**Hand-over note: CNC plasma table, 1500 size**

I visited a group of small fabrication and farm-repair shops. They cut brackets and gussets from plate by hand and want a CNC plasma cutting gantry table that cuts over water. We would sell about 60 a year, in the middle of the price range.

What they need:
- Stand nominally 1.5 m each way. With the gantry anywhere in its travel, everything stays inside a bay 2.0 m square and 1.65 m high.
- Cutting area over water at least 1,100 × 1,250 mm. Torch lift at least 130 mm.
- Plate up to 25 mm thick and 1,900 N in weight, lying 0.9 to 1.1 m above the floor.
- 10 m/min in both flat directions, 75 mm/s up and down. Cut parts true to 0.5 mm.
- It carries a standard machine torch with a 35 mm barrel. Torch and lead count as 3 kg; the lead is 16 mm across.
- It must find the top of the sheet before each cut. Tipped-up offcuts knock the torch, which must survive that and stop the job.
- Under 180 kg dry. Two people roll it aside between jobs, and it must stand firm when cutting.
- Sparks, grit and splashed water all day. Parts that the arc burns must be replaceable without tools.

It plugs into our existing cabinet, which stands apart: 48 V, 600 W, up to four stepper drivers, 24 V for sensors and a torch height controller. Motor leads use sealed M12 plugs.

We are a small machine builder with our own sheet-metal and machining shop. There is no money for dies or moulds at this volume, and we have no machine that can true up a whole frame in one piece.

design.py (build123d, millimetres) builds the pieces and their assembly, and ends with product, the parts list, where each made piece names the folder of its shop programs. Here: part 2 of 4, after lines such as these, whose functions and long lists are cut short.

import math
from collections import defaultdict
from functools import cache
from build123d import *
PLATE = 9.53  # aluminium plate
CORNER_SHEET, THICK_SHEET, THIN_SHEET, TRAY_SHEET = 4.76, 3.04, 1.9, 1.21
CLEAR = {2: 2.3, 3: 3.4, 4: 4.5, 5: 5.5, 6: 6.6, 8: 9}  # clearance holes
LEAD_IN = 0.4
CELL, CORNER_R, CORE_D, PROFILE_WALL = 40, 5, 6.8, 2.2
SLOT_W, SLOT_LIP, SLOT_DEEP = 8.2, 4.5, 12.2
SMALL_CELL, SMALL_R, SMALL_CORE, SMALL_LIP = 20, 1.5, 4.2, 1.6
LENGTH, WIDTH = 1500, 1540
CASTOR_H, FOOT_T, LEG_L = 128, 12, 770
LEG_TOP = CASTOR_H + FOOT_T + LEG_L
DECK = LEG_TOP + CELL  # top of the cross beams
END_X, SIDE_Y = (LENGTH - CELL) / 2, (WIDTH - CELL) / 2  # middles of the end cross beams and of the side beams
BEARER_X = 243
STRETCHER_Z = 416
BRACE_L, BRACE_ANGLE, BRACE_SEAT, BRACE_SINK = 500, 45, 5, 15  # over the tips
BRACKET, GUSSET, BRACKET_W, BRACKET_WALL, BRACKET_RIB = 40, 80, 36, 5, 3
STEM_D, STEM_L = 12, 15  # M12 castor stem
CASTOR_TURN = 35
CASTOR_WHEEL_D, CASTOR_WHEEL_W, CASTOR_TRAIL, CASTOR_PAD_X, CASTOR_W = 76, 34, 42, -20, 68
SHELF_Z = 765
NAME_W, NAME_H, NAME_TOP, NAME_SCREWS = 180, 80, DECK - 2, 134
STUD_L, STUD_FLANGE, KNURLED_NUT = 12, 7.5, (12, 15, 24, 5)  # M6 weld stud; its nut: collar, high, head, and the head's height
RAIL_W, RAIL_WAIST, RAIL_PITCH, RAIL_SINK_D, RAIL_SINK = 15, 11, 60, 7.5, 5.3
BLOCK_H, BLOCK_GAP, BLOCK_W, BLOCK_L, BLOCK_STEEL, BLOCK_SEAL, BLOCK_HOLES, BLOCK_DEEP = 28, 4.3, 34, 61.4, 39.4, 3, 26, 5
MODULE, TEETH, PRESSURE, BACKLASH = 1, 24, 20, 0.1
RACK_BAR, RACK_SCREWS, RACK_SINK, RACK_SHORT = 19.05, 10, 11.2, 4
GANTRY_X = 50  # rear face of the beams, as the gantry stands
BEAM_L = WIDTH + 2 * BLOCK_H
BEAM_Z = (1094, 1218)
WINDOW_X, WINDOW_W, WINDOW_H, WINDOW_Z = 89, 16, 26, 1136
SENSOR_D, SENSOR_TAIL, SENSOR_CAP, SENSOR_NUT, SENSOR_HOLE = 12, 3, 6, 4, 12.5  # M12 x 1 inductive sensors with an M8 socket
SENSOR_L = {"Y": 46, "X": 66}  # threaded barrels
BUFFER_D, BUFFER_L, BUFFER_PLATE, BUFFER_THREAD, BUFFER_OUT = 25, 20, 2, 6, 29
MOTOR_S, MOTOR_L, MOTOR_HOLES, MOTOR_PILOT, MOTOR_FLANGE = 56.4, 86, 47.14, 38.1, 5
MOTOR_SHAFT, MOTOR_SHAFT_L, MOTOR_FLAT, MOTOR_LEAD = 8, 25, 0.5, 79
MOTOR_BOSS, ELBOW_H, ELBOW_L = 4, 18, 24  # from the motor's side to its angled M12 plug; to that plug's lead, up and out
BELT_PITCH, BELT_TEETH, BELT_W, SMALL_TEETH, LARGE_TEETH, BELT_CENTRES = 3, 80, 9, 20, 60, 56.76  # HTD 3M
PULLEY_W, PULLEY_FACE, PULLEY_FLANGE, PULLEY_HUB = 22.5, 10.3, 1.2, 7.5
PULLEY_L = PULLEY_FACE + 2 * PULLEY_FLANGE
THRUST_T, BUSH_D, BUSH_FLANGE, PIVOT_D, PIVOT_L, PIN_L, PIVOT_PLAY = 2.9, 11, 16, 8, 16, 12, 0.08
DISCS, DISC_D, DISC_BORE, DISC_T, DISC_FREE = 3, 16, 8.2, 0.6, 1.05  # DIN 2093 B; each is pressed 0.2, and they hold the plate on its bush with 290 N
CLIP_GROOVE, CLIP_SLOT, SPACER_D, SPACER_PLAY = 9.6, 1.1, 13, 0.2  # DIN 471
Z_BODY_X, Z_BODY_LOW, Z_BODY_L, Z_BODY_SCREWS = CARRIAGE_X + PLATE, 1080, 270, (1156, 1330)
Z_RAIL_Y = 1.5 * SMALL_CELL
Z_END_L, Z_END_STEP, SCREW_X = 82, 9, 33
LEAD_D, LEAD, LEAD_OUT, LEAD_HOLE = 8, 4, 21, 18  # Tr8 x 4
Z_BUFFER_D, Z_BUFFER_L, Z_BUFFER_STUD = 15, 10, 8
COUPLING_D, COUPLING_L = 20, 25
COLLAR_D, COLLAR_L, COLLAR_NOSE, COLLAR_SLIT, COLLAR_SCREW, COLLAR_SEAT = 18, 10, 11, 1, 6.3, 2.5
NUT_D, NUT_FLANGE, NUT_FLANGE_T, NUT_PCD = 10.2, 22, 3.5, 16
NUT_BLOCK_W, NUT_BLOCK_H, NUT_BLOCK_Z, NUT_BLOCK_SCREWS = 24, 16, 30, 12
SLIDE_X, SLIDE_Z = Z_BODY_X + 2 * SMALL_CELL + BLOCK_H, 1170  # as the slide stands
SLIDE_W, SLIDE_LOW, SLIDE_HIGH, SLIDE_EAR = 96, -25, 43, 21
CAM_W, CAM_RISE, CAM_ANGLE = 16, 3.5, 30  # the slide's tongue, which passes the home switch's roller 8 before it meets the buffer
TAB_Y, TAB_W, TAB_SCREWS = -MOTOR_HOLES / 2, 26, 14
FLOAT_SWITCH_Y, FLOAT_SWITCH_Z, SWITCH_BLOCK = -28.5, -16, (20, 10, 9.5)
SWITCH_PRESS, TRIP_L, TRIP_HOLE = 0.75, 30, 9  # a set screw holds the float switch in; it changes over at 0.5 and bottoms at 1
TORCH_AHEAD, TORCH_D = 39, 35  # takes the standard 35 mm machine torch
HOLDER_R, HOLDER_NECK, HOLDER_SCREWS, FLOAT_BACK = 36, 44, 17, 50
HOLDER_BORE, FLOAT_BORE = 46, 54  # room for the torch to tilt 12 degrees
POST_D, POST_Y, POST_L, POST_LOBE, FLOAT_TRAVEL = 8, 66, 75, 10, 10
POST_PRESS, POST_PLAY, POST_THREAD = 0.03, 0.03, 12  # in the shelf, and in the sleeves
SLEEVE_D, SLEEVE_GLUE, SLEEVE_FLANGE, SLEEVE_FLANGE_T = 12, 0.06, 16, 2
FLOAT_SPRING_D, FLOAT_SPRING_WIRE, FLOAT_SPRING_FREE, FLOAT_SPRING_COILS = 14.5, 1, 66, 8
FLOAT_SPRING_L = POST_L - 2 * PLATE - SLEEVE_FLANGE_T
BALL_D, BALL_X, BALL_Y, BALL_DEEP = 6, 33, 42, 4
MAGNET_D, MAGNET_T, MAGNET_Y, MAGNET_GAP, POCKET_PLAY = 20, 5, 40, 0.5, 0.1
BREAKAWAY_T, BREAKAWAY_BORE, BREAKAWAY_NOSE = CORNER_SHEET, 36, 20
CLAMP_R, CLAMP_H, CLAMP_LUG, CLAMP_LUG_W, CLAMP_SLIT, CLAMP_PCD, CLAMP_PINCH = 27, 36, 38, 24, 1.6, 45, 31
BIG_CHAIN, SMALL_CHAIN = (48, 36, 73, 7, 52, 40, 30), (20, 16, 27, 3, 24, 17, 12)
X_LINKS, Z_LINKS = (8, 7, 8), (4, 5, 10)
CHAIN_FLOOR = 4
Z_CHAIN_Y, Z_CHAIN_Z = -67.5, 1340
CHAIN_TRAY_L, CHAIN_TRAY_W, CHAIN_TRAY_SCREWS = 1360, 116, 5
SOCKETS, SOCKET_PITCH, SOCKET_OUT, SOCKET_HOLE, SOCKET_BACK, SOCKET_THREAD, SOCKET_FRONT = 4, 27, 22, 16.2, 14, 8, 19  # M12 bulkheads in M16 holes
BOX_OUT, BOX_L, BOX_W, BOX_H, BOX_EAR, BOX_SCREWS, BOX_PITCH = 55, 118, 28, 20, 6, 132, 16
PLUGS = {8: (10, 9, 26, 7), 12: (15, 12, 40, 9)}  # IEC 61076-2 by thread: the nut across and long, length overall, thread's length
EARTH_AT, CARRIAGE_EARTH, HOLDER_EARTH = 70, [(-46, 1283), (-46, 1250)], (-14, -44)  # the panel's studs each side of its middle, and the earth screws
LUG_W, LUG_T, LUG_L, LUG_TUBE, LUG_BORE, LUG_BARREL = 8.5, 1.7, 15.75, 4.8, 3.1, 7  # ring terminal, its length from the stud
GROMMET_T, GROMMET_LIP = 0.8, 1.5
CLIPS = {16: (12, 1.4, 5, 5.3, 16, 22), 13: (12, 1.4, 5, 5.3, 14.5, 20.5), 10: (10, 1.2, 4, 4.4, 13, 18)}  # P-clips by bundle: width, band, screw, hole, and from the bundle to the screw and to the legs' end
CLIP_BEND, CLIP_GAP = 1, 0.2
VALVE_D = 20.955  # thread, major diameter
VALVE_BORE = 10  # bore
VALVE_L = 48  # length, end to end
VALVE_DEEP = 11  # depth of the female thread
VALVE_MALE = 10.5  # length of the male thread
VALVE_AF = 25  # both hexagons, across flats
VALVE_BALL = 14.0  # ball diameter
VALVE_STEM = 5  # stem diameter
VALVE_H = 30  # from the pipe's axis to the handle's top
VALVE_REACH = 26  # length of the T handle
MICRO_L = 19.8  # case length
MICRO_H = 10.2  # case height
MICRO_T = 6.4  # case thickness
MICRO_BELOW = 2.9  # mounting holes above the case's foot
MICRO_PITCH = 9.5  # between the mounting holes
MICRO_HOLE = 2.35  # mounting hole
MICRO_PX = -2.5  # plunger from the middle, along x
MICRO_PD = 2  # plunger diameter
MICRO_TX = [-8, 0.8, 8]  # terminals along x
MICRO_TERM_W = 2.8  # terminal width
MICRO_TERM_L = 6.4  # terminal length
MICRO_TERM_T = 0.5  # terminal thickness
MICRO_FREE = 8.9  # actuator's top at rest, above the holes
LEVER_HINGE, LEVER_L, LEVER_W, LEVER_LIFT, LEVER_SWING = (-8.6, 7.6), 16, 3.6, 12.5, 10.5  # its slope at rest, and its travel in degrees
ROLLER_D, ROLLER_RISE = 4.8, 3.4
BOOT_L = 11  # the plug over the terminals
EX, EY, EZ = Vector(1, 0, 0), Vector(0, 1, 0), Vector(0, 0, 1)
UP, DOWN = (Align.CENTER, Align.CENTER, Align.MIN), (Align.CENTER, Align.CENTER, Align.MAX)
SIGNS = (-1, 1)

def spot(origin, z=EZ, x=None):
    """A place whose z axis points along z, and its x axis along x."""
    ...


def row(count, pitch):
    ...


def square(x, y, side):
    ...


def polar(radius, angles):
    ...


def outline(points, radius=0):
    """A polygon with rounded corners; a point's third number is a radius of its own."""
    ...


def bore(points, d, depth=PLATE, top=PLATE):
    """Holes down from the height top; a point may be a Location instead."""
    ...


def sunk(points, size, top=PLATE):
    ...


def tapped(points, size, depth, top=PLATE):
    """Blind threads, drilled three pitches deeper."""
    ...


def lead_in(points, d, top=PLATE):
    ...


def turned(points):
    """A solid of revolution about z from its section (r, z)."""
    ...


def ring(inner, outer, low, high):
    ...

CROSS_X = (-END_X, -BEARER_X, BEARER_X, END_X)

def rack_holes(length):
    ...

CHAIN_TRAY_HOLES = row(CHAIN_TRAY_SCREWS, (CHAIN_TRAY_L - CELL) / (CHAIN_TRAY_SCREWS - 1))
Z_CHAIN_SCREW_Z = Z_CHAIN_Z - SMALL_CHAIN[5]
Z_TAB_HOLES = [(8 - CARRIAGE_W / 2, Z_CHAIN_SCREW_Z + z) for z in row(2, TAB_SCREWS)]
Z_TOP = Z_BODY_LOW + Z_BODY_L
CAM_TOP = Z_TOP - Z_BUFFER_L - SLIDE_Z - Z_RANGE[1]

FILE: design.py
def make_z_chain_tab():
    left, right = Z_CHAIN_Y - SMALL_CHAIN[2] / 2, Z_TAB_HOLES[0][0] + 7
    with BuildPart() as piece:
        extrude(outline([(left, -TAB_W / 2), (right, -TAB_W / 2), (right, TAB_W / 2), (left, TAB_W / 2)], 2), amount=THICK_SHEET, dir=EZ)
        bore([(y, z - Z_CHAIN_SCREW_Z) for y, z in Z_TAB_HOLES], CLEAR[4], THICK_SHEET, THICK_SHEET)
        bore([(Z_CHAIN_Y + y, 0) for y in row(2, SMALL_CHAIN[6])], CLEAR[3], THICK_SHEET, THICK_SHEET)
    return piece.part


SLIDE_CHAIN_Z = Z_CHAIN_SCREW_Z - (Z_LINKS[2] - Z_LINKS[0]) * SMALL_CHAIN[0] - SLIDE_Z


def make_slide_plate():
    w, ear, c = SLIDE_W / 2, Z_CHAIN_Y - SMALL_CHAIN[2] / 2, CAM_W / 2
    cam = [(c, SLIDE_HIGH), (c, CAM_TOP, 1), (CAM_RISE - c, CAM_TOP, 1), (-c, CAM_TOP - CAM_RISE / math.tan(math.radians(CAM_ANGLE))), (-c, SLIDE_HIGH)]
    with BuildPart() as piece:
        extrude(outline([(-w, SLIDE_LOW), (w, SLIDE_LOW), (w, SLIDE_HIGH), *cam, (ear, SLIDE_HIGH), (ear, SLIDE_EAR), (-w, SLIDE_EAR, 7)], 4), amount=PLATE, dir=EZ)
        sunk([p for s in SIGNS for p in square(s * Z_RAIL_Y, 0, BLOCK_HOLES)] + [(y, NUT_BLOCK_Z) for y in row(2, NUT_BLOCK_SCREWS)], 4)
        sunk([spot((s * HOLDER_SCREWS, 0, 0), -EZ) for s in SIGNS], 5)
        bore([(Z_CHAIN_Y + y, SLIDE_CHAIN_Z) for y in row(2, SMALL_CHAIN[6])], CLEAR[3])
        tapped([(FLOAT_SWITCH_Y + y, FLOAT_SWITCH_Z) for y in row(2, MICRO_PITCH)], 2, 5.5)
    return piece.part


def make_switch_block():
    """It brings the float switch forward, inside the three balls."""
    long, wide, high = SWITCH_BLOCK
    with BuildPart() as piece:
        with BuildSketch():
            RectangleRounded(long, wide, 2)
        extrude(amount=high)
        bore([(x, 0) for x in row(2, MICRO_PITCH)], CLEAR[2], high, high)
    return piece.part


NUT_HOLES = polar(NUT_PCD / 2, (45, 135, 225, 315))
NUT_REACH = SLIDE_X - Z_BODY_X - SCREW_X


def make_nut_block():
    w = NUT_BLOCK_W / 2
    with BuildPart() as piece:
        extrude(outline([(-NUT_FLANGE / 2, -w), (NUT_REACH, -w, 1), (NUT_REACH, w, 1), (-NUT_FLANGE / 2, w)], 3), amount=NUT_BLOCK_H, dir=EZ)
        bore([(0, 0)], NUT_D + 0.2, NUT_BLOCK_H, NUT_BLOCK_H)
        tapped(NUT_HOLES, 3, 8, NUT_BLOCK_H)
        tapped([spot((NUT_REACH, y, NUT_BLOCK_H / 2), EX) for y in row(2, NUT_BLOCK_SCREWS)], 4, 12)
    return piece.part


def holder_outline(back, half):
    """Round the torch, with an arm to each post."""
    side = [(-back, half, 1), (-back + 12, half, 7), (-POST_LOBE, POST_Y + POST_LOBE, 9), (POST_LOBE + 2, POST_Y + POST_LOBE, 9), (HOLDER_R + 4, HOLDER_R - 6, 20)]
    return outline(side + [(x, -y, r) for x, y, r in side[::-1]])


POSTS = [(0, s * POST_Y) for s in SIGNS]
TRIP = (SWITCH_BLOCK[2] + MICRO_T / 2 - TORCH_AHEAD, FLOAT_SWITCH_Y - MICRO_PX)
MAGNETS = [(0, s * MAGNET_Y) for s in SIGNS]
BALLS = [(BALL_X, 0)] + [(-BALL_X, s * BALL_Y) for s in SIGNS]
GROOVES = [((0, 0), (HOLDER_R + 4, 0)), ((-BALL_X, -FLOAT_BACK), (-BALL_X, FLOAT_BACK))]  # one over the front ball, and one across the rear two
GROOVE_DEEP = BALL_D / 2 - BALL_DEEP + BALL_D / math.sqrt(2) - MAGNET_GAP
CLAMP_HOLES = polar(CLAMP_PCD / 2, (100, 180, 260))
PINCH_Z = [CLAMP_H / 2 + z for z in row(2, CLAMP_H / 2)]


def make_torch_shelf():
    with BuildPart() as piece:
        extrude(holder_outline(TORCH_AHEAD, HOLDER_NECK), amount=PLATE, dir=EZ)
        bore([(0, 0)], HOLDER_BORE)
        bore(POSTS, POST_D - POST_PRESS)
        lead_in(POSTS, POST_D - POST_PRESS)
        bore([TRIP], TRIP_HOLE)
        bore([HOLDER_EARTH], 5)
        tapped([spot((-TORCH_AHEAD, s * HOLDER_SCREWS, PLATE / 2), -EX) for s in SIGNS], 5, 14)
    return piece.part


def make_float_plate():
    with BuildPart() as piece:
        extrude(holder_outline(TORCH_AHEAD - 1, FLOAT_BACK), amount=PLATE, dir=EZ)
        bore([(0, 0)], FLOAT_BORE)
        bore(POSTS, SLEEVE_D)
        lead_in([spot((*p, 0), -EZ) for p in POSTS], SLEEVE_D)
        bore([TRIP], TRIP_HOLE)
        bore(MAGNETS, MAGNET_D + POCKET_PLAY, MAGNET_T)
        bore(BALLS, BALL_D + POCKET_PLAY, BALL_DEEP)
    return piece.part


def make_breakaway_plate():
    """The V-grooves in its underside find the balls again after a crash."""
    t, g = BREAKAWAY_T, GROOVE_DEEP
    side = [(1 - TORCH_AHEAD, FLOAT_BACK, 1), (MAGNET_D, FLOAT_BACK), (HOLDER_R + 4, BREAKAWAY_NOSE)]
    with BuildPart() as piece:
        extrude(outline(side + [(p[0], -p[1], *p[2:]) for p in side[::-1]], 10), amount=t, dir=EZ)
        bore([(0, 0)], BREAKAWAY_BORE, t, t)
        bore(CLAMP_HOLES, CLEAR[4], t, t)
        bore([TRIP], 4, t, t)
        for start, end in GROOVES:
            way = Vector(end) - Vector(start)
            with BuildSketch(Plane(origin=start, x_dir=EZ.cross(way), z_dir=way)):
                Polygon((-g, 0), (g, 0), (0, g), align=None)
            extrude(amount=way.length, mode=Mode.SUBTRACT)
    return piece.part


def make_guide_sleeve():
    """Reamed over its whole length."""
    r, fit, free, seat, top = (POST_D + POST_PLAY) / 2, (SLEEVE_D - SLEEVE_GLUE) / 2, SLEEVE_D / 2 - 0.2, SLEEVE_FLANGE_T + PLATE, POST_L - PLATE - FLOAT_TRAVEL
    with BuildPart() as piece:
        add(turned([(r, 0), (SLEEVE_FLANGE / 2, 0), (SLEEVE_FLANGE / 2, SLEEVE_FLANGE_T), (fit, SLEEVE_FLANGE_T), (fit, seat - 1), (free, seat), (free, top - LEAD_IN), (free - LEAD_IN, top), (r, top)]))
    return piece.part


def make_float_spring():
    with BuildPart() as piece:
        add(ring(FLOAT_SPRING_D - 2 * FLOAT_SPRING_WIRE, FLOAT_SPRING_D, 0, FLOAT_SPRING_L))
    return piece.part


def make_torch_clamp():
    """A slit ring that two screws draw shut on the torch."""
    w = CLAMP_LUG_W / 2
    with BuildPart() as piece:
        with BuildSketch() as flat:
            Circle(CLAMP_R)
            add(outline([(0, -w, 0), (CLAMP_LUG, -w), (CLAMP_LUG, w), (0, w, 0)], 2))
            fillet(flat.vertices().filter_by(lambda v: abs(math.hypot(v.X, v.Y) - CLAMP_R) < 0.01 and abs(abs(v.Y) - w) < 0.01), 6.5)
        extrude(flat.sketch, amount=CLAMP_H, dir=EZ)
        bore([(0, 0)], TORCH_D + 0.1, CLAMP_H, CLAMP_H)
        tapped(CLAMP_HOLES, 4, 10, CLAMP_H)
        bore([spot((CLAMP_PINCH, w, z), EY) for z in PINCH_Z], 5, CLAMP_LUG_W)
        bore([spot((CLAMP_PINCH, w, z), EY) for z in PINCH_Z], CLEAR[5], w)
        Box(CLAMP_LUG, CLAMP_SLIT, CLAMP_H, align=(Align.MIN, Align.CENTER, Align.MIN), mode=Mode.SUBTRACT)
    return piece.part


# Bought parts

HEADS = {"ISO4762": {2: (3.8, 2, 1.5), 3: (5.5, 3, 2.5), 4: (7, 4, 3), 5: (8.5, 5, 4), 6: (10, 6, 5)},  # across, high, key
         "ISO7380": {3: (5.7, 1.65, 2), 4: (7.6, 2.2, 2.5), 5: (9.5, 2.75, 3), 6: (10.5, 3.3, 4), 8: (14, 4.4, 5)},
         "ISO10642": {5: (11.2, 3.1, 3), 8: (17.9, 4.96, 5)}}
CAP, BUTTON, FLAT = HEADS
NUTS = {2: (4, 1.6), 3: (5.5, 2.4), 5: (8, 4.7), 8: (13, 6.8)}  # ISO 4032: across flats, high
WASHERS = {4: (4.3, 9, 0.8), 5: (5.3, 10, 1), 8: (8.4, 16, 1.6)}  # ISO 7089: bore, outside, thick
LARGE_WASHER, TOOTHED_WASHER = (5.3, 15, 1), (5.3, 10, 0.6)  # M5: ISO 7093, DIN 6798


def hex_socket(top, key, depth):
    with BuildPart(mode=Mode.PRIVATE) as piece:
        with BuildSketch(Plane.XY.offset(top)):
            RegularPolygon(key / 2, 6, major_radius=False)
        extrude(amount=-depth)
    return piece.part


def make_screw(kind, size, length):
    (across, high, key), r = HEADS[kind][size], size / 2
    head = {CAP: [(r, 0), (across / 2, 0), (across / 2, 0.9 * high), (0.45 * across, high), (0, high)],
            BUTTON: [(r, 0), (across / 2, 0), (across / 2, 0.15 * high), (0.4 * across, 0.6 * high), (0.22 * across, high), (0, high)],
            FLAT: [(r, -high), (across / 2, 0), (0, 0)]}[kind]
    with BuildPart() as piece:
        add(turned([(0, -length), (r, -length), *head]))
        add(hex_socket(head[-1][1], key, 0.55 * high), mode=Mode.SUBTRACT)
    return piece.part


def make_shoulder_screw(length):
    with BuildPart() as piece:
        add(turned([(0, -11), (3, -11), (3, -2.6), (2.3, -2.6), (2.3, 0), (PIVOT_D / 2, 0), (PIVOT_D / 2, length), (6.5, length), (6.5, length + 5), (6, length + 5.5), (0, length + 5.5)]))
        add(hex_socket(length + 5.5, 4, 3.3), mode=Mode.SUBTRACT)
    return piece.part


def make_nut(size, flats, high):
    with BuildPart() as piece:
        with BuildSketch():
            RegularPolygon(flats / 2, 6, major_radius=False)
            Circle(size / 2, mode=Mode.SUBTRACT)
        extrude(amount=high)
    return piece.part


def make_knurled_nut():
    """Its collar bears at z = 0; the head is turned by hand."""
    collar, high, across, head = KNURLED_NUT
    with BuildPart() as piece:
        add(turned([(3, 0), (collar / 2, 0), (collar / 2, high - head), (across / 2, high - head), (across / 2, high), (3, high)]))
        with BuildSketch(Plane.XY.offset(high)):
            with PolarLocations(across / 2, 36):
                Circle(0.5)
        extrude(amount=-head, mode=Mode.SUBTRACT)
    return piece.part


def make_weld_stud():
    with BuildPart() as piece:
        add(turned([(0, 0), (STUD_FLANGE / 2, 0), (STUD_FLANGE / 2, 1), (3, 1), (3, STUD_L - 0.6), (2.4, STUD_L), (0, STUD_L)]))
    return piece.part


def make_slot_nut(size):
    """Its shoulders bear under the lips at z = 0; the slot runs along x. A sprung ball keeps it where it is put."""
    half = [(3.9, 1.2), (3.9, 0), (6.75, 0), (6.75, -4), (4.35, -6.4)]
    with BuildPart() as piece:
        with BuildSketch(Plane.YZ.offset(-8)):
            add(outline(half + [(-a, b) for a, b in half[::-1]]))
        extrude(amount=22)
        bore([(0, 0)], size, 7.6, 1.2)
        with Locations((11.5, 0, 1.75 + SLOT_LIP - SLOT_DEEP)):
            Sphere(1.75)
    return piece.part


HAMMERS = {8: (19, 7.8, 5, 2.5, 2.2), 6: (10, 5.8, 3.1, 1.3, 1.3)}  # by slot: across, along, thick, bevel, neck


def make_hammer_nut(slot, size):
    across, along, thick, bevel, neck = HAMMERS[slot]
    half = [(along / 2, neck), (along / 2, 0), (across / 2, 0), (across / 2, bevel - thick), (across / 2 - bevel, -thick)]
    with BuildPart() as piece:
        with BuildSketch(Plane.YZ):
            add(outline(half + [(-a, b) for a, b in half[::-1]]))
        extrude(amount=along / 2, both=True)
        bore([(0, 0)], size, thick + neck, neck)
    return piece.part


def bracket_holes(size):
    return [CELL * (k + 0.5) for k in range(size // CELL)]


def make_bracket(size):
    """Die-cast corner bracket: its legs lie along x and z, with a pierced rib at each side."""
    t, window = BRACKET_WALL, size - 3 * BRACKET_WALL - 2
    with BuildPart() as piece:
        with BuildSketch(Plane.XZ):
            add(outline([(0, 0), (size, 0), (size, t), (t, size), (0, size)]))
            add(outline([(t + 3, t + 3), (window + 5, t + 3), (t + 3, window + 5)], 2), mode=Mode.SUBTRACT)
        extrude(amount=BRACKET_W / 2, both=True)
        with Locations((t, 0, t)):
            Box(size, BRACKET_W - 2 * BRACKET_RIB, size, align=(Align.MIN, Align.CENTER, Align.MIN), mode=Mode.SUBTRACT)
        bore([spot(at, way) for s in bracket_holes(size) for at, way in (((s, 0, t), EZ), ((t, 0, s), EX))], 8.5, t)
    return piece.part


def make_castor_body():
    """Levelling castor: swivel head and frame, with windows to the thumbwheel. The wheel trails toward +x."""
    with BuildPart() as piece:
        with BuildSketch(Plane.XZ):
            add(outline([(-50, 14, 12), (52, 14, 14), (52, 76, 2), (68, 76, 2), (68, 94, 6), (40, 108, 10), (-50, 108, 14)]))
        extrude(amount=CASTOR_W / 2, both=True)
        with BuildSketch():
            with Locations((9, 0)):
                RectangleRounded(118, CASTOR_W, 14)
        extrude(amount=CASTOR_H, mode=Mode.INTERSECT)
        add(turned([(0, 104), (33, 104), (33, 112), (26, CASTOR_H - 5), (26, CASTOR_H), (STEM_D / 2, CASTOR_H), (STEM_D / 2, CASTOR_H + STEM_L), (0, CASTOR_H + STEM_L)]))
        with Locations(spot((CASTOR_TRAIL, 0, CASTOR_WHEEL_D / 2), EY)):
            Cylinder(CASTOR_WHEEL_D / 2 + 2, CASTOR_WHEEL_W + 6, mode=Mode.SUBTRACT)
            Cylinder(6, CASTOR_W + 2)
        with BuildSketch(Plane.XZ):
            with Locations((CASTOR_PAD_X + 4, 72)):
                RectangleRounded(56, 42, 5)
        extrude(amount=CASTOR_W, both=True, mode=Mode.SUBTRACT)
        bore([(CASTOR_PAD_X, 0)], 36, 60, 60)
    return piece.part


def make_castor_wheel():
    r, w = CASTOR_WHEEL_D / 2, CASTOR_WHEEL_W / 2
    with BuildPart() as piece:
        with Locations(spot((CASTOR_TRAIL, 0, r), EY)):
            add(turned([(6.05, -w), (r, -w, 6), (r, w, 6), (6.05, w)]))
    return piece.part


def make_castor_pad():
    with BuildPart() as piece:
        with Locations((CASTOR_PAD_X, 0, 0)):
            add(turned([(0, 0), (27, 0, 2), (27, 13), (18, 13), (18, 52), (22, 52), (22, 62), (6, 67), (6, 93), (0, 93)]))
    return piece.part


def make_castor_thumbwheel():
    with BuildPart() as piece:
        with BuildSketch(Plane.XY.offset(74)):
            with Locations((CASTOR_PAD_X + 4, 0)):
                Circle(27)
                with PolarLocations(29, 12):
                    Circle(4.5, mode=Mode.SUBTRACT)
            with Locations((CASTOR_PAD_X, 0)):
                Circle(6, mode=Mode.SUBTRACT)
        extrude(amount=16)
    return piece.part


def rail_bar(length, play=0):
    w, n, h = RAIL_W / 2 + play, RAIL_WAIST / 2 + play, RAIL_W
    half = [(w, -play), (w, 0.45 * h), (n, 0.58 * h), (n, 0.68 * h), (w, 0.8 * h), (w, 0.95 * h + play), (w - 0.05 * h, h + play)]
    with BuildPart(mode=Mode.PRIVATE) as piece:
        with BuildSketch(Plane.YZ):
            add(outline(half + [(-a, b) for a, b in half[::-1]]))
        extrude(amount=length / 2, both=True)
    return piece.part


def rail_holes(length):
    return row(int((length - 12) // RAIL_PITCH) + 1, RAIL_PITCH)


def make_rail(length):
    holes = [(x, 0) for x in rail_holes(length)]
    with BuildPart() as piece:
        add(rail_bar(length))
        bore(holes, CLEAR[4], RAIL_W, RAIL_W)
        bore(holes, RAIL_SINK_D, RAIL_SINK, RAIL_W)
    return piece.part


def block_part(start, end, inset):
    """The two slices of a guide block between start and end from its middle."""
    with BuildPart() as piece:
        with Locations(*[(s * (start + end) / 2, 0, BLOCK_GAP) for s in SIGNS]):
            Box(end - start, BLOCK_W - 2 * inset, BLOCK_H - BLOCK_GAP - 2 * inset, align=UP)
        add(rail_bar(2 * BLOCK_L, 0.1), mode=Mode.SUBTRACT)
    return piece.part


def make_guide_block():
    with BuildPart() as piece:
        add(block_part(0, BLOCK_STEEL / 2, 0))
        bore(square(0, 0, BLOCK_HOLES), 4, BLOCK_DEEP, BLOCK_H)
    return piece.part


def make_block_caps():
    return block_part(BLOCK_STEEL / 2, BLOCK_L / 2 - BLOCK_SEAL, 0.5)


def make_block_seals():
    return block_part(BLOCK_L / 2 - BLOCK_SEAL, BLOCK_L / 2, 0.7)


def plug_nut(size, male):
    """The section of a plug's coupling nut, from the axis outward; its mouth is z = 0."""
    across, long, _, deep = PLUGS[size]
    end = -deep if male else deep + 1
    return [(0, end), (size / 2, end), (size / 2, 0), (across / 2, 0), (across / 2, long), (across / 2 - 1, long)]


def make_plug(size, male):
    """Straight, and moulded on its lead, which leaves along +z. Its pins and key lie inside"""
    across, _, length, _ = PLUGS[size]
    with BuildPart() as piece:
        add(turned([*plug_nut(size, male), (across / 2 - 1, 0.7 * length), (0.3 * across, length), (0, length)]))
    return piece.part


def make_motor_plug():
    """Angled: the lead leaves along +x."""
    r = PLUGS[12][0] / 2 - 1
    with BuildPart() as piece:
        add(turned([*plug_nut(12, False), (r, ELBOW_H + r, 3), (0, ELBOW_H + r)]))
        with Locations(spot((0, 0, ELBOW_H), EX)):
            Cone(r - 1, r - 2, ELBOW_L, align=UP)
    return piece.part


def make_stepper_stator():
    """The flange's face is z = 0; the socket looks toward -y."""
    with BuildPart() as piece:
        Box(MOTOR_S, MOTOR_S, MOTOR_L, align=DOWN)
        chamfer(piece.edges().filter_by(Axis.Z), 3)
        with BuildSketch(Plane.XY.offset(-MOTOR_FLANGE)):
            with PolarLocations(MOTOR_HOLES / math.sqrt(2) + 5, 4, start_angle=45):
                SlotCenterToCenter(10, 9.6)
        extrude(amount=-MOTOR_L, mode=Mode.SUBTRACT)
        with BuildSketch(*[Plane.XY.offset(-z) for z in (12, MOTOR_L - 14)]):  # seams of the end bells
            Rectangle(MOTOR_S + 1, MOTOR_S + 1)
            Rectangle(MOTOR_S - 1, MOTOR_S - 1, mode=Mode.SUBTRACT)
        extrude(amount=0.6, mode=Mode.SUBTRACT)
        Cylinder(MOTOR_PILOT / 2, 1.6, align=UP)
        with Locations(spot((0, -MOTOR_S / 2, -MOTOR_LEAD), -EY)):
            add(turned([(0, 0), (6.5, 0), (6.5, MOTOR_BOSS), (6, MOTOR_BOSS), (6, MOTOR_BOSS + PLUGS[12][3]), (0, MOTOR_BOSS + PLUGS[12][3])]))
        bore(square(0, 0, MOTOR_HOLES), 5.1, MOTOR_FLANGE, 0)
        bore([(0, 0)], MOTOR_SHAFT + 0.1, MOTOR_L + 2, 2)
        bore([(0, 0)], 36.6, MOTOR_L - 24, -12)
    return piece.part


def make_stepper_rotor():
    r = MOTOR_SHAFT / 2
    with BuildPart() as piece:
        add(turned([(0, 1 - MOTOR_L), (r, 1 - MOTOR_L), (r, 12.1 - MOTOR_L), (18, 12.1 - MOTOR_L), (18, -12.1), (r, -12.1), (r, MOTOR_SHAFT_L - 0.5), (r - 0.5, MOTOR_SHAFT_L), (0, MOTOR_SHAFT_L)]))
        with Locations((r - MOTOR_FLAT, 0, 5)):
            Box(r, 2 * r, MOTOR_SHAFT_L, align=(Align.MIN, Align.CENTER, Align.MIN), mode=Mode.SUBTRACT)
    return piece.part


def pitch_radius(teeth):
    return teeth * BELT_PITCH / (2 * math.pi)


def make_pulley(teeth, shaft, hub):
    """HTD 3M pulley; its set screw lies along +x. The one with a hub has flanges too; the other has none, so that the belt slides on from the side."""
    r = pitch_radius(teeth) - 0.38
    with BuildPart() as piece:
        with BuildSketch():
            Circle(r)
            with PolarLocations(r - 0.3, teeth):
                Circle(1.05, mode=Mode.SUBTRACT)
        extrude(amount=PULLEY_L)
        if hub:
            with Locations((0, 0, 0), (0, 0, PULLEY_L - PULLEY_FLANGE)):
                Cylinder(r + 2.2, PULLEY_FLANGE, align=UP)
            with Locations((0, 0, PULLEY_L)):
                Cylinder(8, hub, align=UP)
        bore([(0, 0)], shaft, PULLEY_L + hub, PULLEY_L + hub)
        lead_in([spot((0, 0, 0), -EZ), spot((0, 0, PULLEY_L + hub))], shaft + 0.4)
        bore([spot((r, 0, PULLEY_L + hub / 2 if hub else PULLEY_L / 2), EX)], 4, r)
    return piece.part


def make_set_screw(size, length):
    with BuildPart() as piece:
        Cylinder(size / 2, length, align=DOWN)
        add(hex_socket(0, size / 2, 2), mode=Mode.SUBTRACT)
    return piece.part


def belt_point(s, h):
    """s along the belt from the far side of the large pulley, up to half way round, and h outside its pitch line."""
    large, small = pitch_radius(LARGE_TEETH), pitch_radius(SMALL_TEETH)
    wrap = math.pi / 2 + math.asin((large - small) / BELT_CENTRES)
    run = min(max(s - large * wrap, 0), BELT_CENTRES * math.sin(wrap))
    if s < BELT_TEETH * BELT_PITCH / 2 - small * (math.pi - wrap):
        a = min(s / large, wrap)
        return (large + h) * math.cos(a) - run * math.sin(a), (large + h) * math.sin(a) + run * math.cos(a)
    a = math.pi - (BELT_TEETH * BELT_PITCH / 2 - s) / small
    return (small + h) * math.cos(a) - BELT_CENTRES, (small + h) * math.sin(a)


def make_belt():
    half = BELT_TEETH * BELT_PITCH / 2
    tooth = [(-1, -0.4), (-0.5, -1.4), (0.5, -1.4), (1, -0.4)]
    inside = [belt_point(s, h) for k in range(BELT_TEETH // 2 + 1) for u, h in tooth if 0 < (s := k * BELT_PITCH + u) < half]
    back = [belt_point((k + 0.5) * BELT_PITCH, 0.8) for k in range(BELT_TEETH // 2)]
    with BuildPart() as piece:
        with BuildSketch():
            add(outline(back + [(u, -v) for u, v in back[::-1]]))
            add(outline(inside + [(u, -v) for u, v in inside[::-1]]), mode=Mode.SUBTRACT)
        extrude(amount=BELT_W / 2, both=True)
    return piece.part


def make_circlip():
    r = CLIP_GROOVE / 2
    with BuildPart() as piece:
        with BuildSketch():
            with Locations((0, 0.35)):
                Circle(r + 1.45)
            with Locations((0, -r - 1.2)):
                RectangleRounded(8, 3.6, 0.8)
            Circle(r, mode=Mode.SUBTRACT)
            Rectangle(2.4, 2 * r, align=(Align.CENTER, Align.MAX), mode=Mode.SUBTRACT)
        extrude(amount=1)
    return piece.part


def make_disc_spring():
    """As it is unloaded, on its outer edge."""
    with BuildPart() as piece:
        add(turned([(DISC_D / 2, 0), (DISC_D / 2, DISC_T), (DISC_BORE / 2, DISC_FREE), (DISC_BORE / 2, DISC_FREE - DISC_T)]))
    return piece.part


def make_lead_nut():
    with BuildPart() as piece:
        add(turned([(LEAD_D / 2, -10), (NUT_D / 2, -10), (NUT_D / 2, 0), (NUT_FLANGE / 2, 0), (NUT_FLANGE / 2, NUT_FLANGE_T), (LEAD_D / 2, NUT_FLANGE_T)]))
        bore(NUT_HOLES, CLEAR[3], NUT_FLANGE_T, NUT_FLANGE_T)
    return piece.part


LEAD_LOW, LEAD_HIGH = Z_BODY_LOW - PLATE + 1, Z_TOP + LEAD_OUT


def make_lead_screw():
    with BuildPart() as piece:
        Cylinder(LEAD_D / 2, LEAD_HIGH - LEAD_LOW, align=UP)
        chamfer(piece.edges().filter_by(GeomType.CIRCLE), 0.8)
    return piece.part


COLLAR_SCREW_Z = (COLLAR_L + 1) / 2


def make_lock_collar():
    """Slit, and drawn shut by a screw along x. Its nose at z = 0 bears on the bearing's inner ring alone."""
    r, head = COLLAR_D / 2, spot((COLLAR_D / 2, COLLAR_SCREW, COLLAR_SCREW_Z), EX)
    with BuildPart() as piece:
        add(turned([(LEAD_D / 2, 0), (COLLAR_NOSE / 2, 0), (COLLAR_NOSE / 2, 1), (r, 1), (r, COLLAR_L), (LEAD_D / 2, COLLAR_L)]))
        for d, depth in ((3, COLLAR_D), (3.2, r), (5.8, r - COLLAR_SEAT)):
            bore([head], d, depth)
        Box(COLLAR_SLIT, r, COLLAR_L, align=(Align.CENTER, Align.MIN, Align.MIN), mode=Mode.SUBTRACT)
    return piece.part


def make_float_post():
    with BuildPart() as piece:
        Cylinder(POST_D / 2, POST_L, align=UP)
        chamfer(piece.edges().filter_by(GeomType.CIRCLE), LEAD_IN)
        tapped([(0, 0)], 5, POST_THREAD, POST_L)
    return piece.part


def make_coupling():
    with BuildPart() as piece:
        add(ring(LEAD_D, COUPLING_D, 0, COUPLING_L))
        for z in row(3, 2.5):  # beam cuts
            add(ring(COUPLING_D - 7, COUPLING_D, COUPLING_L / 2 + z - 0.3, COUPLING_L / 2 + z + 0.3), mode=Mode.SUBTRACT)
        bore([spot((COUPLING_D / 2, 0, z), EX) for z in (4.5, COUPLING_L - 4.5)], 4, COUPLING_D / 2)
    return piece.part


def make_sensor(length):
    """Its sensing face is z = 0; its socket looks toward -z."""
    r, end = SENSOR_D / 2, -SENSOR_CAP - length
    seat = end - SENSOR_TAIL
    with BuildPart() as piece:
        add(turned([(0, -SENSOR_CAP), (r, -SENSOR_CAP), (r, end), (r - 1, end), (r - 1, seat), (4, seat), (4, seat - PLUGS[8][3]), (0, seat - PLUGS[8][3])]))
    return piece.part


def make_sensor_cap():
    with BuildPart() as piece:
        Cylinder(SENSOR_D / 2 - 0.7, SENSOR_CAP, align=DOWN)
    return piece.part


def make_buffer():
    with BuildPart() as piece:
        r, t = BUFFER_D / 2, BUFFER_PLATE
        add(turned([(0, 0), (r - 0.3, 0), (r - 0.3, t), (r, t), (r, BUFFER_L - t), (r - 0.3, BUFFER_L - t), (r - 0.3, BUFFER_L), (0, BUFFER_L)]))
        bore([spot((0, 0, 0), -EZ), spot((0, 0, BUFFER_L))], BUFFER_THREAD, BUFFER_THREAD)
    return piece.part


def make_z_buffer():
    with BuildPart() as piece:
        add(turned([(0, -Z_BUFFER_STUD), (2, -Z_BUFFER_STUD), (2, 0), (Z_BUFFER_D / 2, 0), (Z_BUFFER_D / 2, Z_BUFFER_L, 1), (0, Z_BUFFER_L)]))
    return piece.part


def make_grommet_strip():
    """As it lies in a side plate's cable window."""
    with BuildPart() as piece:
        with BuildSketch(Plane.XY.offset(-GROMMET_T), Plane.XY.offset(PLATE)):
            RectangleRounded(WINDOW_W + 2 * GROMMET_LIP, WINDOW_H + 2 * GROMMET_LIP, 3 + GROMMET_LIP)
        extrude(amount=GROMMET_T)
        with BuildSketch():
            RectangleRounded(WINDOW_W, WINDOW_H, 3)
        extrude(amount=PLATE)
        with BuildSketch():
            RectangleRounded(WINDOW_W - 2 * GROMMET_T, WINDOW_H - 2 * GROMMET_T, 3 - GROMMET_T)
        extrude(amount=2 * PLATE, both=True, mode=Mode.SUBTRACT)
    return piece.part


def make_p_clip(d):
    """Drawn shut: the bundle runs along y above x = 0, and the screw is at +x."""
    wide, t, _, hole, reach, end = CLIPS[d]
    r, b = (d + t) / 2, CLIP_BEND + t / 2  # to the middle of the band: the loop, the upper leg's bend
    loop, leg = r + t / 2, 1.5 * t + CLIP_GAP
    fall = math.degrees(math.asin((loop - leg - b) / (r + b)))
    knee = (r + b) * math.cos(math.radians(fall))
    with BuildPart() as piece:
        with BuildLine(Plane.XZ) as path:
            Line((end, t / 2), (0, t / 2))
            CenterArc((0, loop), r, -90, -270 - fall)
            CenterArc((knee, leg + b), b, 180 - fall, 90 + fall)
            Line((knee, leg), (end, leg))
        with BuildSketch(Plane(origin=(end, 0, t / 2), x_dir=EY, z_dir=-EX)):
            Rectangle(wide, t)
        sweep(path=path.line)
        with Locations((reach, 0)):
            Cylinder(hole / 2, 10, mode=Mode.SUBTRACT)
        fillet(piece.edges().filter_by(Axis.Z).group_by(Axis.X)[-1], 0.4 * wide)
    return piece.part

def make_washer(inner, outer, thick):
    return ring(inner, outer, 0, thick)


def make_toothed_washer():
    inner, outer, thick = TOOTHED_WASHER
    with BuildPart() as piece:
        with BuildSketch():
            Circle(outer / 2)
            Circle(inner / 2, mode=Mode.SUBTRACT)
            with PolarLocations(outer / 2, 11):
                Rectangle(2, 0.5, mode=Mode.SUBTRACT)
        extrude(amount=thick)
    return piece.part


LUG_END = Vector(LUG_L, 0, LUG_TUBE / 2 + 0.1)


def make_ring_terminal():
    """The stud stands on z; the wire leaves along +x."""
    w, neck = LUG_W / 2, LUG_L - LUG_BARREL + 0.5
    with BuildPart() as piece:
        with BuildSketch():
            Circle(w)
            add(outline([(0, -w), (w, -w), (neck, -LUG_BORE / 2), (neck, LUG_BORE / 2), (w, w), (0, w)]))
            Circle(WASHERS[5][0] / 2, mode=Mode.SUBTRACT)
        extrude(amount=LUG_T)
        with Locations(spot(LUG_END, EX)):
            Cylinder(LUG_TUBE / 2, LUG_BARREL, align=DOWN)
        bore([spot(LUG_END, EX)], LUG_BORE, LUG_BARREL - 1)
    return piece.part


def make_micro_case():
    top = MICRO_H - MICRO_BELOW
    with BuildPart() as case:
        with Locations((0, top - MICRO_H / 2, MICRO_T / 2)):
            Box(MICRO_L, MICRO_H, MICRO_T)
        chamfer(case.edges().filter_by(Axis.Z), 0.4)
        with Locations((-MICRO_PITCH / 2, 0, MICRO_T / 2), (MICRO_PITCH / 2, 0, MICRO_T / 2)):
            Cylinder(MICRO_HOLE / 2, MICRO_T, mode=Mode.SUBTRACT)
        with Locations(Location((MICRO_PX, top - 1, MICRO_T / 2), (90, 0, 0))):
            Cylinder(MICRO_PD / 2 + 0.05, 2.4, mode=Mode.SUBTRACT)  # the plunger's guide
        with BuildSketch(Plane.XY.offset(MICRO_T - 1.2)):
            with Locations((0, top - MICRO_H / 2)):
                Rectangle(MICRO_L, MICRO_H)
                Rectangle(MICRO_L - 0.4, MICRO_H - 0.4, mode=Mode.SUBTRACT)
        extrude(amount=0.15, mode=Mode.SUBTRACT)  # joint of case and cover
    return case.part


def make_lever_case():
    case = make_micro_case()
    with BuildPart() as piece:
        add(case)
        with Locations((*LEVER_HINGE, MICRO_T / 2)):
            Cylinder(0.65, LEVER_W + 0.2, mode=Mode.SUBTRACT)  # groove for the lever's hinge
        with Locations((MICRO_PX, MICRO_H - MICRO_BELOW - 1.4, MICRO_T / 2)):
            Box(MICRO_PD + 0.9, 2.8, MICRO_PD + 0.2, mode=Mode.SUBTRACT)
    return piece.part


def make_roller_lever():
    """With the plunger that follows it."""
    under, foot = (MICRO_PX - LEVER_HINGE[0]) * math.tan(math.radians(LEVER_LIFT)) + LEVER_HINGE[1] - 0.1, MICRO_H - MICRO_BELOW - 1
    with BuildPart() as piece:
        with Locations(Location((*LEVER_HINGE, MICRO_T / 2), LEVER_LIFT)):
            Cylinder(0.6, LEVER_W)
            with Locations((LEVER_L / 2, 0)):
                Box(LEVER_L, 0.3, LEVER_W)
            with Locations(*[(LEVER_L, ROLLER_RISE / 2 + 0.3, z) for z in row(2, LEVER_W - 0.3)]):
                Box(2, ROLLER_RISE + 0.9, 0.3)
            with Locations((LEVER_L, ROLLER_RISE)):
                Cylinder(ROLLER_D / 2, LEVER_W - 0.6)
        with Locations(spot((MICRO_PX, foot, MICRO_T / 2), EY)):
            Cylinder(MICRO_PD / 2, under - foot, align=UP)
    return piece.part


def make_micro_plunger():
    foot = MICRO_H - MICRO_BELOW - 1.2
    with BuildPart() as plunger:
        with Locations(Location((MICRO_PX, (MICRO_FREE + foot) / 2, MICRO_T / 2), (90, 0, 0))):
            Cylinder(MICRO_PD / 2, MICRO_FREE - foot)
        fillet(plunger.edges().group_by(Axis.Y)[-1], MICRO_PD / 5)
    return plunger.part


def make_micro_terminals():
    with BuildPart() as tabs:
        with Locations(*[(x, -MICRO_BELOW - MICRO_TERM_L / 2, MICRO_T / 2) for x in MICRO_TX]):
            Box(MICRO_TERM_T, MICRO_TERM_L, MICRO_TERM_W)
    return tabs.part


def make_switch_plug():
    """The terminals' uneven pitch lets it on one way only; the lead leaves toward -y."""
    tabs = make_micro_terminals()
    with BuildPart() as piece:
        with Locations((0, -MICRO_BELOW - BOOT_L / 2, MICRO_T / 2)):
            Box(MICRO_L, BOOT_L, MICRO_T - 0.4)
        chamfer(piece.edges().filter_by(Axis.Z).group_by(Axis.Y)[0], 3)
        add(tabs, mode=Mode.SUBTRACT)
    return piece.part


def make_socket_shell():
    """Its flange bears on the panel at z = 0. The cabinet's plug comes from +z, and the machine's from -z."""
    floor = PLUGS[12][3] + 1 - SOCKET_BACK
    with BuildPart() as piece:
        add(turned([(5, floor), (6, floor), (6, -SOCKET_BACK), (7.5, -SOCKET_BACK), (7.5, -2.5), (9.5, -2.5), (9.5, 0), (8, 0), (8, SOCKET_THREAD), (6, SOCKET_THREAD), (6, SOCKET_FRONT), (5, SOCKET_FRONT)]))
        with Locations((0, 4.8, SOCKET_THREAD)):  # the key
            Box(1.6, 1.6, SOCKET_FRONT - SOCKET_THREAD, align=UP)
    return piece.part


def make_socket_insert():
    with BuildPart() as piece:
        with Locations((0, 0, SOCKET_THREAD)):
            Cylinder(5, SOCKET_THREAD + SOCKET_BACK - PLUGS[12][3] - 1, align=DOWN)
            with PolarLocations(2.5, 4, start_angle=45):
                Cylinder(0.5, 7, align=UP)
    return piece.part


BOX_TRUNK, BOX_SPARE, *BOX_PORTS = row(7, BOX_PITCH)[::-1]


def make_sensor_box():
    """Along x. On its face stand the M12 socket for the cabinet's lead, a spare port under its cap, and five M8 ports."""
    with BuildPart() as piece:
        for long, high in ((BOX_SCREWS + 14, BOX_EAR), (BOX_L, BOX_H)):
            with BuildSketch():
                RectangleRounded(long, BOX_W, 4)
            extrude(amount=high)
        for x, d, high in ((BOX_TRUNK, 12, 11), (BOX_SPARE, PLUGS[8][0], 4)):
            with Locations((x, 0, BOX_H)):
                Cylinder(d / 2, high, align=UP)
        bore([(BOX_TRUNK, 0)], 10, 10, BOX_H + 11)
        bore([(x, 0) for x in BOX_PORTS], 8, PLUGS[8][3] + 1, BOX_H)
        bore([(x, 0) for x in row(2, BOX_SCREWS)], CLEAR[5], BOX_EAR, BOX_EAR)
    return piece.part


def make_valve_body():
    with BuildPart() as body:
        with BuildSketch(Plane.YZ.offset(VALVE_MALE - VALVE_L / 2)):
            Circle(VALVE_AF / 2 - 0.5)
        extrude(amount=VALVE_L - VALVE_MALE - 1)
        with BuildSketch(Plane.YZ.offset(VALVE_L / 2)):
            RegularPolygon(VALVE_AF / 2, 6, major_radius=False)
        extrude(amount=-VALVE_DEEP - 2)
        with BuildSketch(Plane.YZ.offset(VALVE_MALE - VALVE_L / 2)):  # a second hexagon, to screw the male end in
            RegularPolygon(VALVE_AF / 2, 6, major_radius=False)
        extrude(amount=5)
        with BuildSketch(Plane.YZ.offset(-VALVE_L / 2)):
            Circle(VALVE_D / 2)
        extrude(amount=VALVE_MALE + 1)
        chamfer(body.edges().group_by(Axis.X)[0], 0.06 * VALVE_D)
        Cylinder(VALVE_STEM / 2 + 2.5, 0.62 * VALVE_H, align=(Align.CENTER, Align.CENTER, Align.MIN))  # the stem's neck
        with Locations(Rotation(0, 90, 0)):
            Cylinder(VALVE_BORE / 2, VALVE_L, mode=Mode.SUBTRACT)
        with Locations(Location(((VALVE_L - VALVE_DEEP) / 2, 0, 0), (0, 90, 0))):
            Cylinder(VALVE_D / 2, VALVE_DEEP, mode=Mode.SUBTRACT)
        Sphere(VALVE_BALL / 2 + 0.15, mode=Mode.SUBTRACT)
        Cylinder(VALVE_STEM / 2 + 0.1, VALVE_H, align=(Align.CENTER, Align.CENTER, Align.MIN), mode=Mode.SUBTRACT)
    return body.part


def make_valve_handle():
    low = 0.62 * VALVE_H + 0.3
    with BuildPart() as handle:
        Sphere(VALVE_BALL / 2)
        Cylinder(VALVE_STEM / 2, low + 1, align=(Align.CENTER, Align.CENTER, Align.MIN))
        with Locations(Rotation(0, 90, 0)):
            Cylinder(VALVE_BORE / 2, VALVE_L, mode=Mode.SUBTRACT)
        with BuildSketch(Plane.XY.offset(low)):
            Circle(VALVE_STEM / 2 + 2.5)
            SlotOverall(VALVE_REACH, 5.5)
        extrude(amount=VALVE_H - low)
        fillet(handle.faces().sort_by(Axis.Z)[-1].edges(), 0.8)
        with Locations((0, 0, VALVE_H)):  # the screw that holds it on the stem
            Cylinder(2.2, 2.4, mode=Mode.SUBTRACT)
            with Locations((0, 0, -0.7)):
                Cylinder(2, 1.2)
                Box(2.6, 0.6, 1.4, mode=Mode.SUBTRACT)
    return handle.part


def chain_pivots(size, links):
    """A drag chain's pins, from the fixed end out along x, round the bend toward +y and back."""
    points = [Vector(0, size[1] / 2)]
    for heading in [0] * links[0] + [180 * k / links[1] for k in range(1, links[1])] + [180] * links[2]:
        points.append(points[-1] + Vector(*polar(size[0], [heading])[0]))
    return points


def make_drag_chain(size, links, hole, lanes, hung=False):
    """Links with crossbars on both faces, and at each end an end piece with a strain relief for the lanes, which opens like the crossbars; hung: the moving end is screwed on from outside the loop."""
    pitch, high, wide, wall, end, screw_at, screws = size
    pins = chain_pivots(size, links)
    links = [Location((a + b) / 2, math.degrees(math.atan2((b - a).Y, (b - a).X))) for a, b in zip(pins, pins[1:])]
    tips = [Location(pins[0]), Location(pins[-1], (180 * hung, 0, 0))]
    with BuildPart() as piece:
        with BuildSketch(Plane.XY.offset(wide / 2 - wall), Plane.XY.offset(-wide / 2)):
            with Locations(*links):
                SlotCenterToCenter(pitch, high)
        extrude(amount=wall)
        with Locations(*links):
            with Locations(*[(0, s * (high - 0.6 * wall) / 2, 0) for s in SIGNS]):
                Box(0.62 * pitch, 0.6 * wall, wide - wall)
        with Locations(*tips):
            with Locations((-end / 2, (CHAIN_FLOOR - high) / 2, 0)):
                Box(end, CHAIN_FLOOR, wide)
            with Locations(*[(-end / 2, -high / 3, s * (wide - wall) / 2) for s in SIGNS]):
                Box(end, high / 3, wall)
            with Locations((-pitch / 4, -high / 2, 0)):
                Box(pitch / 5, 0.8 * high, wide - 2 * wall, align=(Align.CENTER, Align.MIN, Align.CENTER))
        for pin, inward in ((pins[0], 1), (pins[-1], -1)):
            for d, across, lift in lanes:
                bore([spot(pin + Vector(0, inward * lift, across), EX)], d, pitch / 2)
        for tip in tips:
            bore([tip * spot((-screw_at, CHAIN_FLOOR - high / 2, z), EY) for z in row(2, screws)], hole, CHAIN_FLOOR)
        bore([spot((p.X, p.Y, s * wide / 2), s * EZ) for p in pins for s in SIGNS], high / 4, wall / 6)
    return piece.part


# Putting it together

PLACES, BODIES, BARS, FASTENERS, LUGS = defaultdict(list), defaultdict(list), [], {}, {}
JOINS, JOINTS, STOPS, COUPLES, FOLLOWERS, SPRINGS = [], [], [], [], [], []
SCREW_NAMES = {CAP: "Cap screw", BUTTON: "Button screw", FLAT: "Countersunk screw"}
LOCK = ", thread lock"


def xyz(v):
    return [round(c, 4) + 0 for c in Vector(v)]


def copies(name, piece):
    return [place * piece for place in PLACES[name]]


class Bench:
    """The steps that build the machine, or a group that is built beside it."""

    def __init__(self, body):
        self.body, self.steps = body, []

    def copy(self, piece, place, body=None):
        PLACES[piece].append(place)
        BODIES[body or self.body].append(name := f"{piece}-{len(PLACES[piece])}")
        return name

    def step(self, names, way=None, travel=60, **words):
        self.steps.append({"put": names, **({"from": xyz(way), "travel": travel} if way and self.steps else {}), **words})
        return names

    def put(self, piece, place, way=None, travel=60, body=None, **words):
        return self.step([self.copy(piece, place, body)], way, travel, **words)[0]

    def put_all(self, piece, places, way, travel=60, body=None):
        return self.step([self.copy(piece, place, body) for place in places], way, travel)

    def aside(self, name, way=None, travel=100, body=None):
        group = Bench(body or self.body)
        first = not self.steps
        self.steps.append({"group": name, "steps": group.steps})
        self.step(["@" + name], None if first else way, travel)
        return group

    def profile(self, piece, place, size, way=None, travel=100):
        """The nuts are slid in from the end before it goes in; size is its box, and the group takes more steps."""
        group = self.aside(f"{piece.lower()} {len(PLACES[piece]) + 1}", way, travel)
        group.put(piece, place)
        BARS.append((Plane(place), size, group.step([], Plane(place).z_dir, size[2] + 20)))
        return group

    def screws(self, kind, size, length, points, way, body=None, deep=10, lock=None):
        """Their heads bear at the points and look toward way; deep: how far they lie in a recess. Those that ride on an axis are locked, unless lock says otherwise."""
        name = f"{SCREW_NAMES[kind]} M{size}x{length}" + LOCK * ((body or self.body) != "frame" if lock is None else lock)
        FASTENERS[name] = {"bought": f"{kind} M{size}x{length}", "finish": "blackened steel"}
        return self.put_all(name, [spot(p, way) for p in points], way, length + deep, body)

    def set_screws(self, size, length, places, way, travel, body=None, lock=True):
        name = f"Set screw M{size}x{length}" + LOCK * lock
        FASTENERS[name] = {"bought": f"ISO4026 M{size}x{length}"}
        return self.put_all(name, places, way, travel, body)

    def slot_screws(self, kind, size, length, points, way, grip, slot=8, deep=10, lock=None, earthed=False):
        """Through grip of work into nuts in the profiles; the points lie on a profile's face. An earthing nut's teeth cut through the anodising."""
        nut = f"Earthing nut M{size}" if earthed else f"Slot nut M{size}" if size > 5 else f"Hammer nut {slot} M{size}"
        for p in points:
            at = Vector(p) - way * (SLOT_LIP if slot == 8 else SMALL_LIP)
            plane, _, nuts = next(b for b in BARS if all(abs(c) < s / 2 for c, s in zip(b[0].to_local_coords(at), b[1])))
            nuts.append(self.copy(nut, spot(at, way, plane.z_dir * (1 if plane.to_local_coords(at).Z < 0 else -1))))
        self.screws(kind, size, length, [Vector(p) + way * grip for p in points], way, deep=deep, lock=lock)

    def bracket(self, corner, a, b, size=BRACKET, both=True):
        """Its legs lie along a and b; both: leg b is screwed to a slot too."""
        corner = Vector(corner)
        self.put("Gusset" if size == GUSSET else "Corner bracket", spot(corner, b, a), (a + b).normalized(), 30)
        for along, way in ((a, b), (b, a))[:1 + both]:
            self.slot_screws(BUTTON, 8, 16, [corner + along * s for s in bracket_holes(size)], way, BRACKET_WALL, deep=size - BRACKET_WALL)

    def brace(self, corner, a, side):
        """Under a beam that runs from the corner along a; it slides in from the side."""
        reach = (BRACE_L - CELL) * math.cos(math.radians(BRACE_ANGLE))
        top, foot = Vector(corner) + a * reach, Vector(corner) - EZ * reach
        self.put("Knee brace", spot((top + foot) / 2, top - foot, a - EZ), side)
        self.slot_screws(BUTTON, 8, 16, [top], -EZ, BRACE_SEAT, deep=2 * CELL)
        self.slot_screws(BUTTON, 8, 16, [foot], a, BRACE_SEAT, deep=2 * CELL)

    def rail(self, piece, middle, along, out, length, slot=8):
        self.put(piece, spot(middle, out, along), out, 30)
        self.slot_screws(CAP, 4, 20 if slot == 8 else 14, [Vector(middle) + along * s for s in rail_holes(length)], out, RAIL_W - RAIL_SINK, slot)

    def block(self, at, along, out, travel, body):
        """It slides on over the rail's end."""
        return self.step([self.copy(piece, spot(at, out, along), body) for piece in ("Guide block", "Block caps", "Block seals")], along, travel)

    def rack(self, piece, middle, along, teeth, out, length, pinion):
        """It is set so that a gap lies over the pinion's tooth."""
        middle = Vector(middle) + along * math.remainder(pinion, math.pi * MODULE)
        name = self.put(piece, spot(middle, out, out.cross(teeth)), out, 30)
        self.slot_screws(FLAT, 5, 30, [middle + along * s for s in rack_holes(length)], out, RACK_BAR)
        return name

    def bearing(self, size, place, way, seat, body):
        outer, inner = self.step([self.copy(f"Bearing {size} outer", place), self.copy(f"Bearing {size} inner", place, body)], way, 20)
        JOINS.append([outer, seat, "press"])
        return inner

    def sensor(self, axis, tip, way, faces, side):
        """Its two nuts grip the wall whose faces lie so far behind the tip. Gives its lead's end."""
        front, back = [spot(Vector(tip) - way * d, way, side) for d in (faces[0], faces[1] + SENSOR_NUT)]
        group = self.aside(f"sensor {len(PLACES['Sensor nut']) // 2 + 1}", -way, faces[1] + 5)
        group.step([group.copy(piece, spot(tip, way)) for piece in (f"{axis} proximity sensor", f"{axis} sensor cap")])
        group.put("Sensor nut", back, way, faces[1] + 10)
        self.put("Sensor nut", front, way, faces[0] + 5)
        return self.plug("Sensor plug", 8, Vector(tip) - way * (SENSOR_CAP + SENSOR_L[axis] + SENSOR_TAIL), -way)

    def plug(self, piece, size, at, out):
        self.put(piece, spot(at, out), out, PLUGS[size][3] + 3)
        return at + out * PLUGS[size][2]

    def motor(self, place, turns_with, way=None):
        self.step([self.copy("Stepper stator", place), self.copy("Stepper rotor", place, turns_with)], way, 40)

    def motor_plug(self, place, lead):
        """On the motor at that place, with its lead leaving that way. Gives the lead's end."""
        at, out = (place * Pos(0, -MOTOR_S / 2 - MOTOR_BOSS, -MOTOR_LEAD)).position, -Plane(place).y_dir
        self.put("Motor plug", spot(at, out, lead), out, 12)
        return at + out * ELBOW_H + lead * ELBOW_L

    def switch(self, place, parts, moving, way, length):
        """parts: its case and its terminals; moving: its plunger or lever, as a copy. Its screws come from +x. Gives its lead's end."""
        plane = Plane(place)
        case, tabs = [self.copy(piece, place) for piece in parts]
        self.step([case, tabs, moving], way, 20)
        self.screws(CAP, 2, length, [plane.from_local_coords((x, 0, MICRO_T / 2)) + EX * MICRO_T / 2 for x in row(2, MICRO_PITCH)], EX)
        JOINS.append([self.put("Switch plug", place, -plane.y_dir, 10), tabs, "press"])
        return plane.from_local_coords((0, -MICRO_BELOW - BOOT_L, MICRO_T / 2))

    def lug(self, name, at, out, way):
        self.put("Ring terminal", place := spot(at, out, way), out, 20)
        LUGS[name] = (place * Pos(LUG_END)).position

    def earth_screw(self, name, at, out, way, slot=False):
        """A ring terminal under a screw, in a bare thread or over a profile's slot; its wire leaves toward way."""
        at, (washer, (_, _, t)) = Vector(at), ("Large washer M5", LARGE_WASHER) if slot else ("Toothed washer", TOOTHED_WASHER)
        self.put(washer, spot(at, out), out, 10)
        self.lug(name, at + out * t, out, way)
        if slot:
            self.slot_screws(BUTTON, 5, 12, [at], out, t + LUG_T, earthed=True)
        else:
            self.screws(BUTTON, 5, 10, [at + out * (t + LUG_T)], out)

    def earth_stud(self, name, at, out, way):
        """A screw through a sheet, made fast by a nut on a toothed washer; a second nut holds the ring terminal."""
        seat = at + out * (TOOTHED_WASHER[2] + NUTS[5][1])
        self.screws(BUTTON, 5, 20, [at - out * THIN_SHEET], -out, lock=True)
        self.put("Toothed washer", spot(at, out), out, 20)
        self.put("Nut M5", spot(at + out * TOOTHED_WASHER[2], out), out, 20)
        self.lug(name, seat, out, way)
        self.put("Nut M5", spot(seat + out * LUG_T, out), out, 15)


def add_joint(name, kind, on, at, axis, travel=None, moves=None, **words):
    JOINTS.append({"name": name, "type": kind, "on": on, "moves": moves or name, "at": xyz(at), "axis": xyz(axis), **({"range": list(travel)} if travel else {}), **words})


def add_stops(joint, travel, pairs):
    STOPS.extend({"joint": joint, "at": at, "between": pair} for at, pair in zip(travel, pairs))


CORNERS = [(sx, sy) for sx in SIGNS for sy in SIGNS]
LEG_Y, LEG_FOOT = WIDTH / 2 - CELL, CASTOR_H + FOOT_T
Y_RAIL_L, X_RAIL_L, Z_RAIL_L = LENGTH - RACK_SHORT, BEAM_L - RACK_SHORT, Z_BODY_L - RACK_SHORT
CLIP_PLACES = {13: (CELL / 2, (-590, -390)), 10: (1.5 * CELL, row(5, 270))}  # on the lower gantry beam: slot, and places along it
TORCH_CLIPS = [(GANTRY_X, -450, BEAM_Z[0]), (GANTRY_X, -680, BEAM_Z[1])]  # behind the beams, for the torch lead


def build_stand(b):
    side_beam = lambda s: b.profile("Side beam", spot((0, s * SIDE_Y, DECK + CELL), EX, EY), (CELL, 2 * CELL, LENGTH), EZ)
    side_beam(-1)
    for x in CROSS_X:
        b.profile("Cross beam", spot((x, 0, DECK - CELL / 2), EY), (CELL, CELL, WIDTH), -EZ)
    side_beam(1)
    for sx, sy in CORNERS:
        for s in SIGNS:
            b.bracket((sx * BEARER_X + s * CELL / 2, sy * SIDE_Y, DECK), s * EX, -EZ)
        x, y = sx * END_X, sy * LEG_Y
        leg = b.profile("Leg", spot((x, y, LEG_FOOT + LEG_L / 2)), (CELL, 2 * CELL, LEG_L), -EZ)
        leg.put("Foot plate", spot((x, y, LEG_FOOT), -EZ), -EZ, 20)
        leg.screws(FLAT, 8, 25, [(x, y + c, CASTOR_H) for c in row(2, CELL)], -EZ)
        turn = Location((x, y, 0), CASTOR_TURN + 180 * (sx < 0 < sy))
        leg.step([leg.copy(piece, turn) for piece in ("Castor body", "Castor wheel", "Castor pad", "Castor thumbwheel")], -EZ, 30)
        b.bracket((x - sx * CELL / 2, sy * SIDE_Y, DECK), -sx * EX, -EZ, GUSSET)
        b.bracket((x, y - sy * CELL, LEG_TOP), -sy * EY, -EZ)
    for s in SIGNS:
        b.profile("Side stretcher", spot((0, s * SIDE_Y, STRETCHER_Z), EX), (CELL, CELL, LENGTH - 2 * CELL), s * EY)
        b.profile("End stretcher", spot((s * END_X, 0, STRETCHER_Z), EY), (CELL, CELL, WIDTH - 4 * CELL), s * EX)
    for sx, sy in CORNERS:
        side, end = Vector(sx * (END_X - CELL / 2), sy * SIDE_Y, 0), Vector(sx * END_X, sy * (LEG_Y - CELL), 0)
        for s in SIGNS:
            b.bracket(side + EZ * (STRETCHER_Z + s * CELL / 2), -sx * EX, s * EZ)
        b.bracket(end + EZ * (STRETCHER_Z - CELL / 2), -sy * EY, -EZ)
        b.brace(side + EZ * DECK, -sx * EX, sy * EY)
        b.brace(end + EZ * LEG_TOP, -sy * EY, sx * EX)
    b.profile("Chain shelf", spot((0, -WIDTH / 2 - CELL / 2, SHELF_Z), EX), (CELL, CELL, LENGTH), -EY)
    for s in SIGNS:
        b.bracket((s * END_X, -WIDTH / 2, SHELF_Z - CELL / 2), -EY, -EZ)
    top = SHELF_Z + CELL / 2
    b.put("Y chain tray", spot((0, -WIDTH / 2 - 2 - CHAIN_TRAY_W / 2, top)), EZ, 20)
    b.slot_screws(BUTTON, 6, 12, [(x, -WIDTH / 2 - CELL / 2, top) for x in CHAIN_TRAY_HOLES], EZ, THIN_SHEET)
    b.put("Name plate", spot((LENGTH / 2, 0, NAME_TOP - NAME_H / 2), EX), EX, 20)
    b.slot_screws(BUTTON, 6, 12, [(LENGTH / 2, y, DECK - CELL / 2) for y in row(2, NAME_SCREWS)], EX, THIN_SHEET)
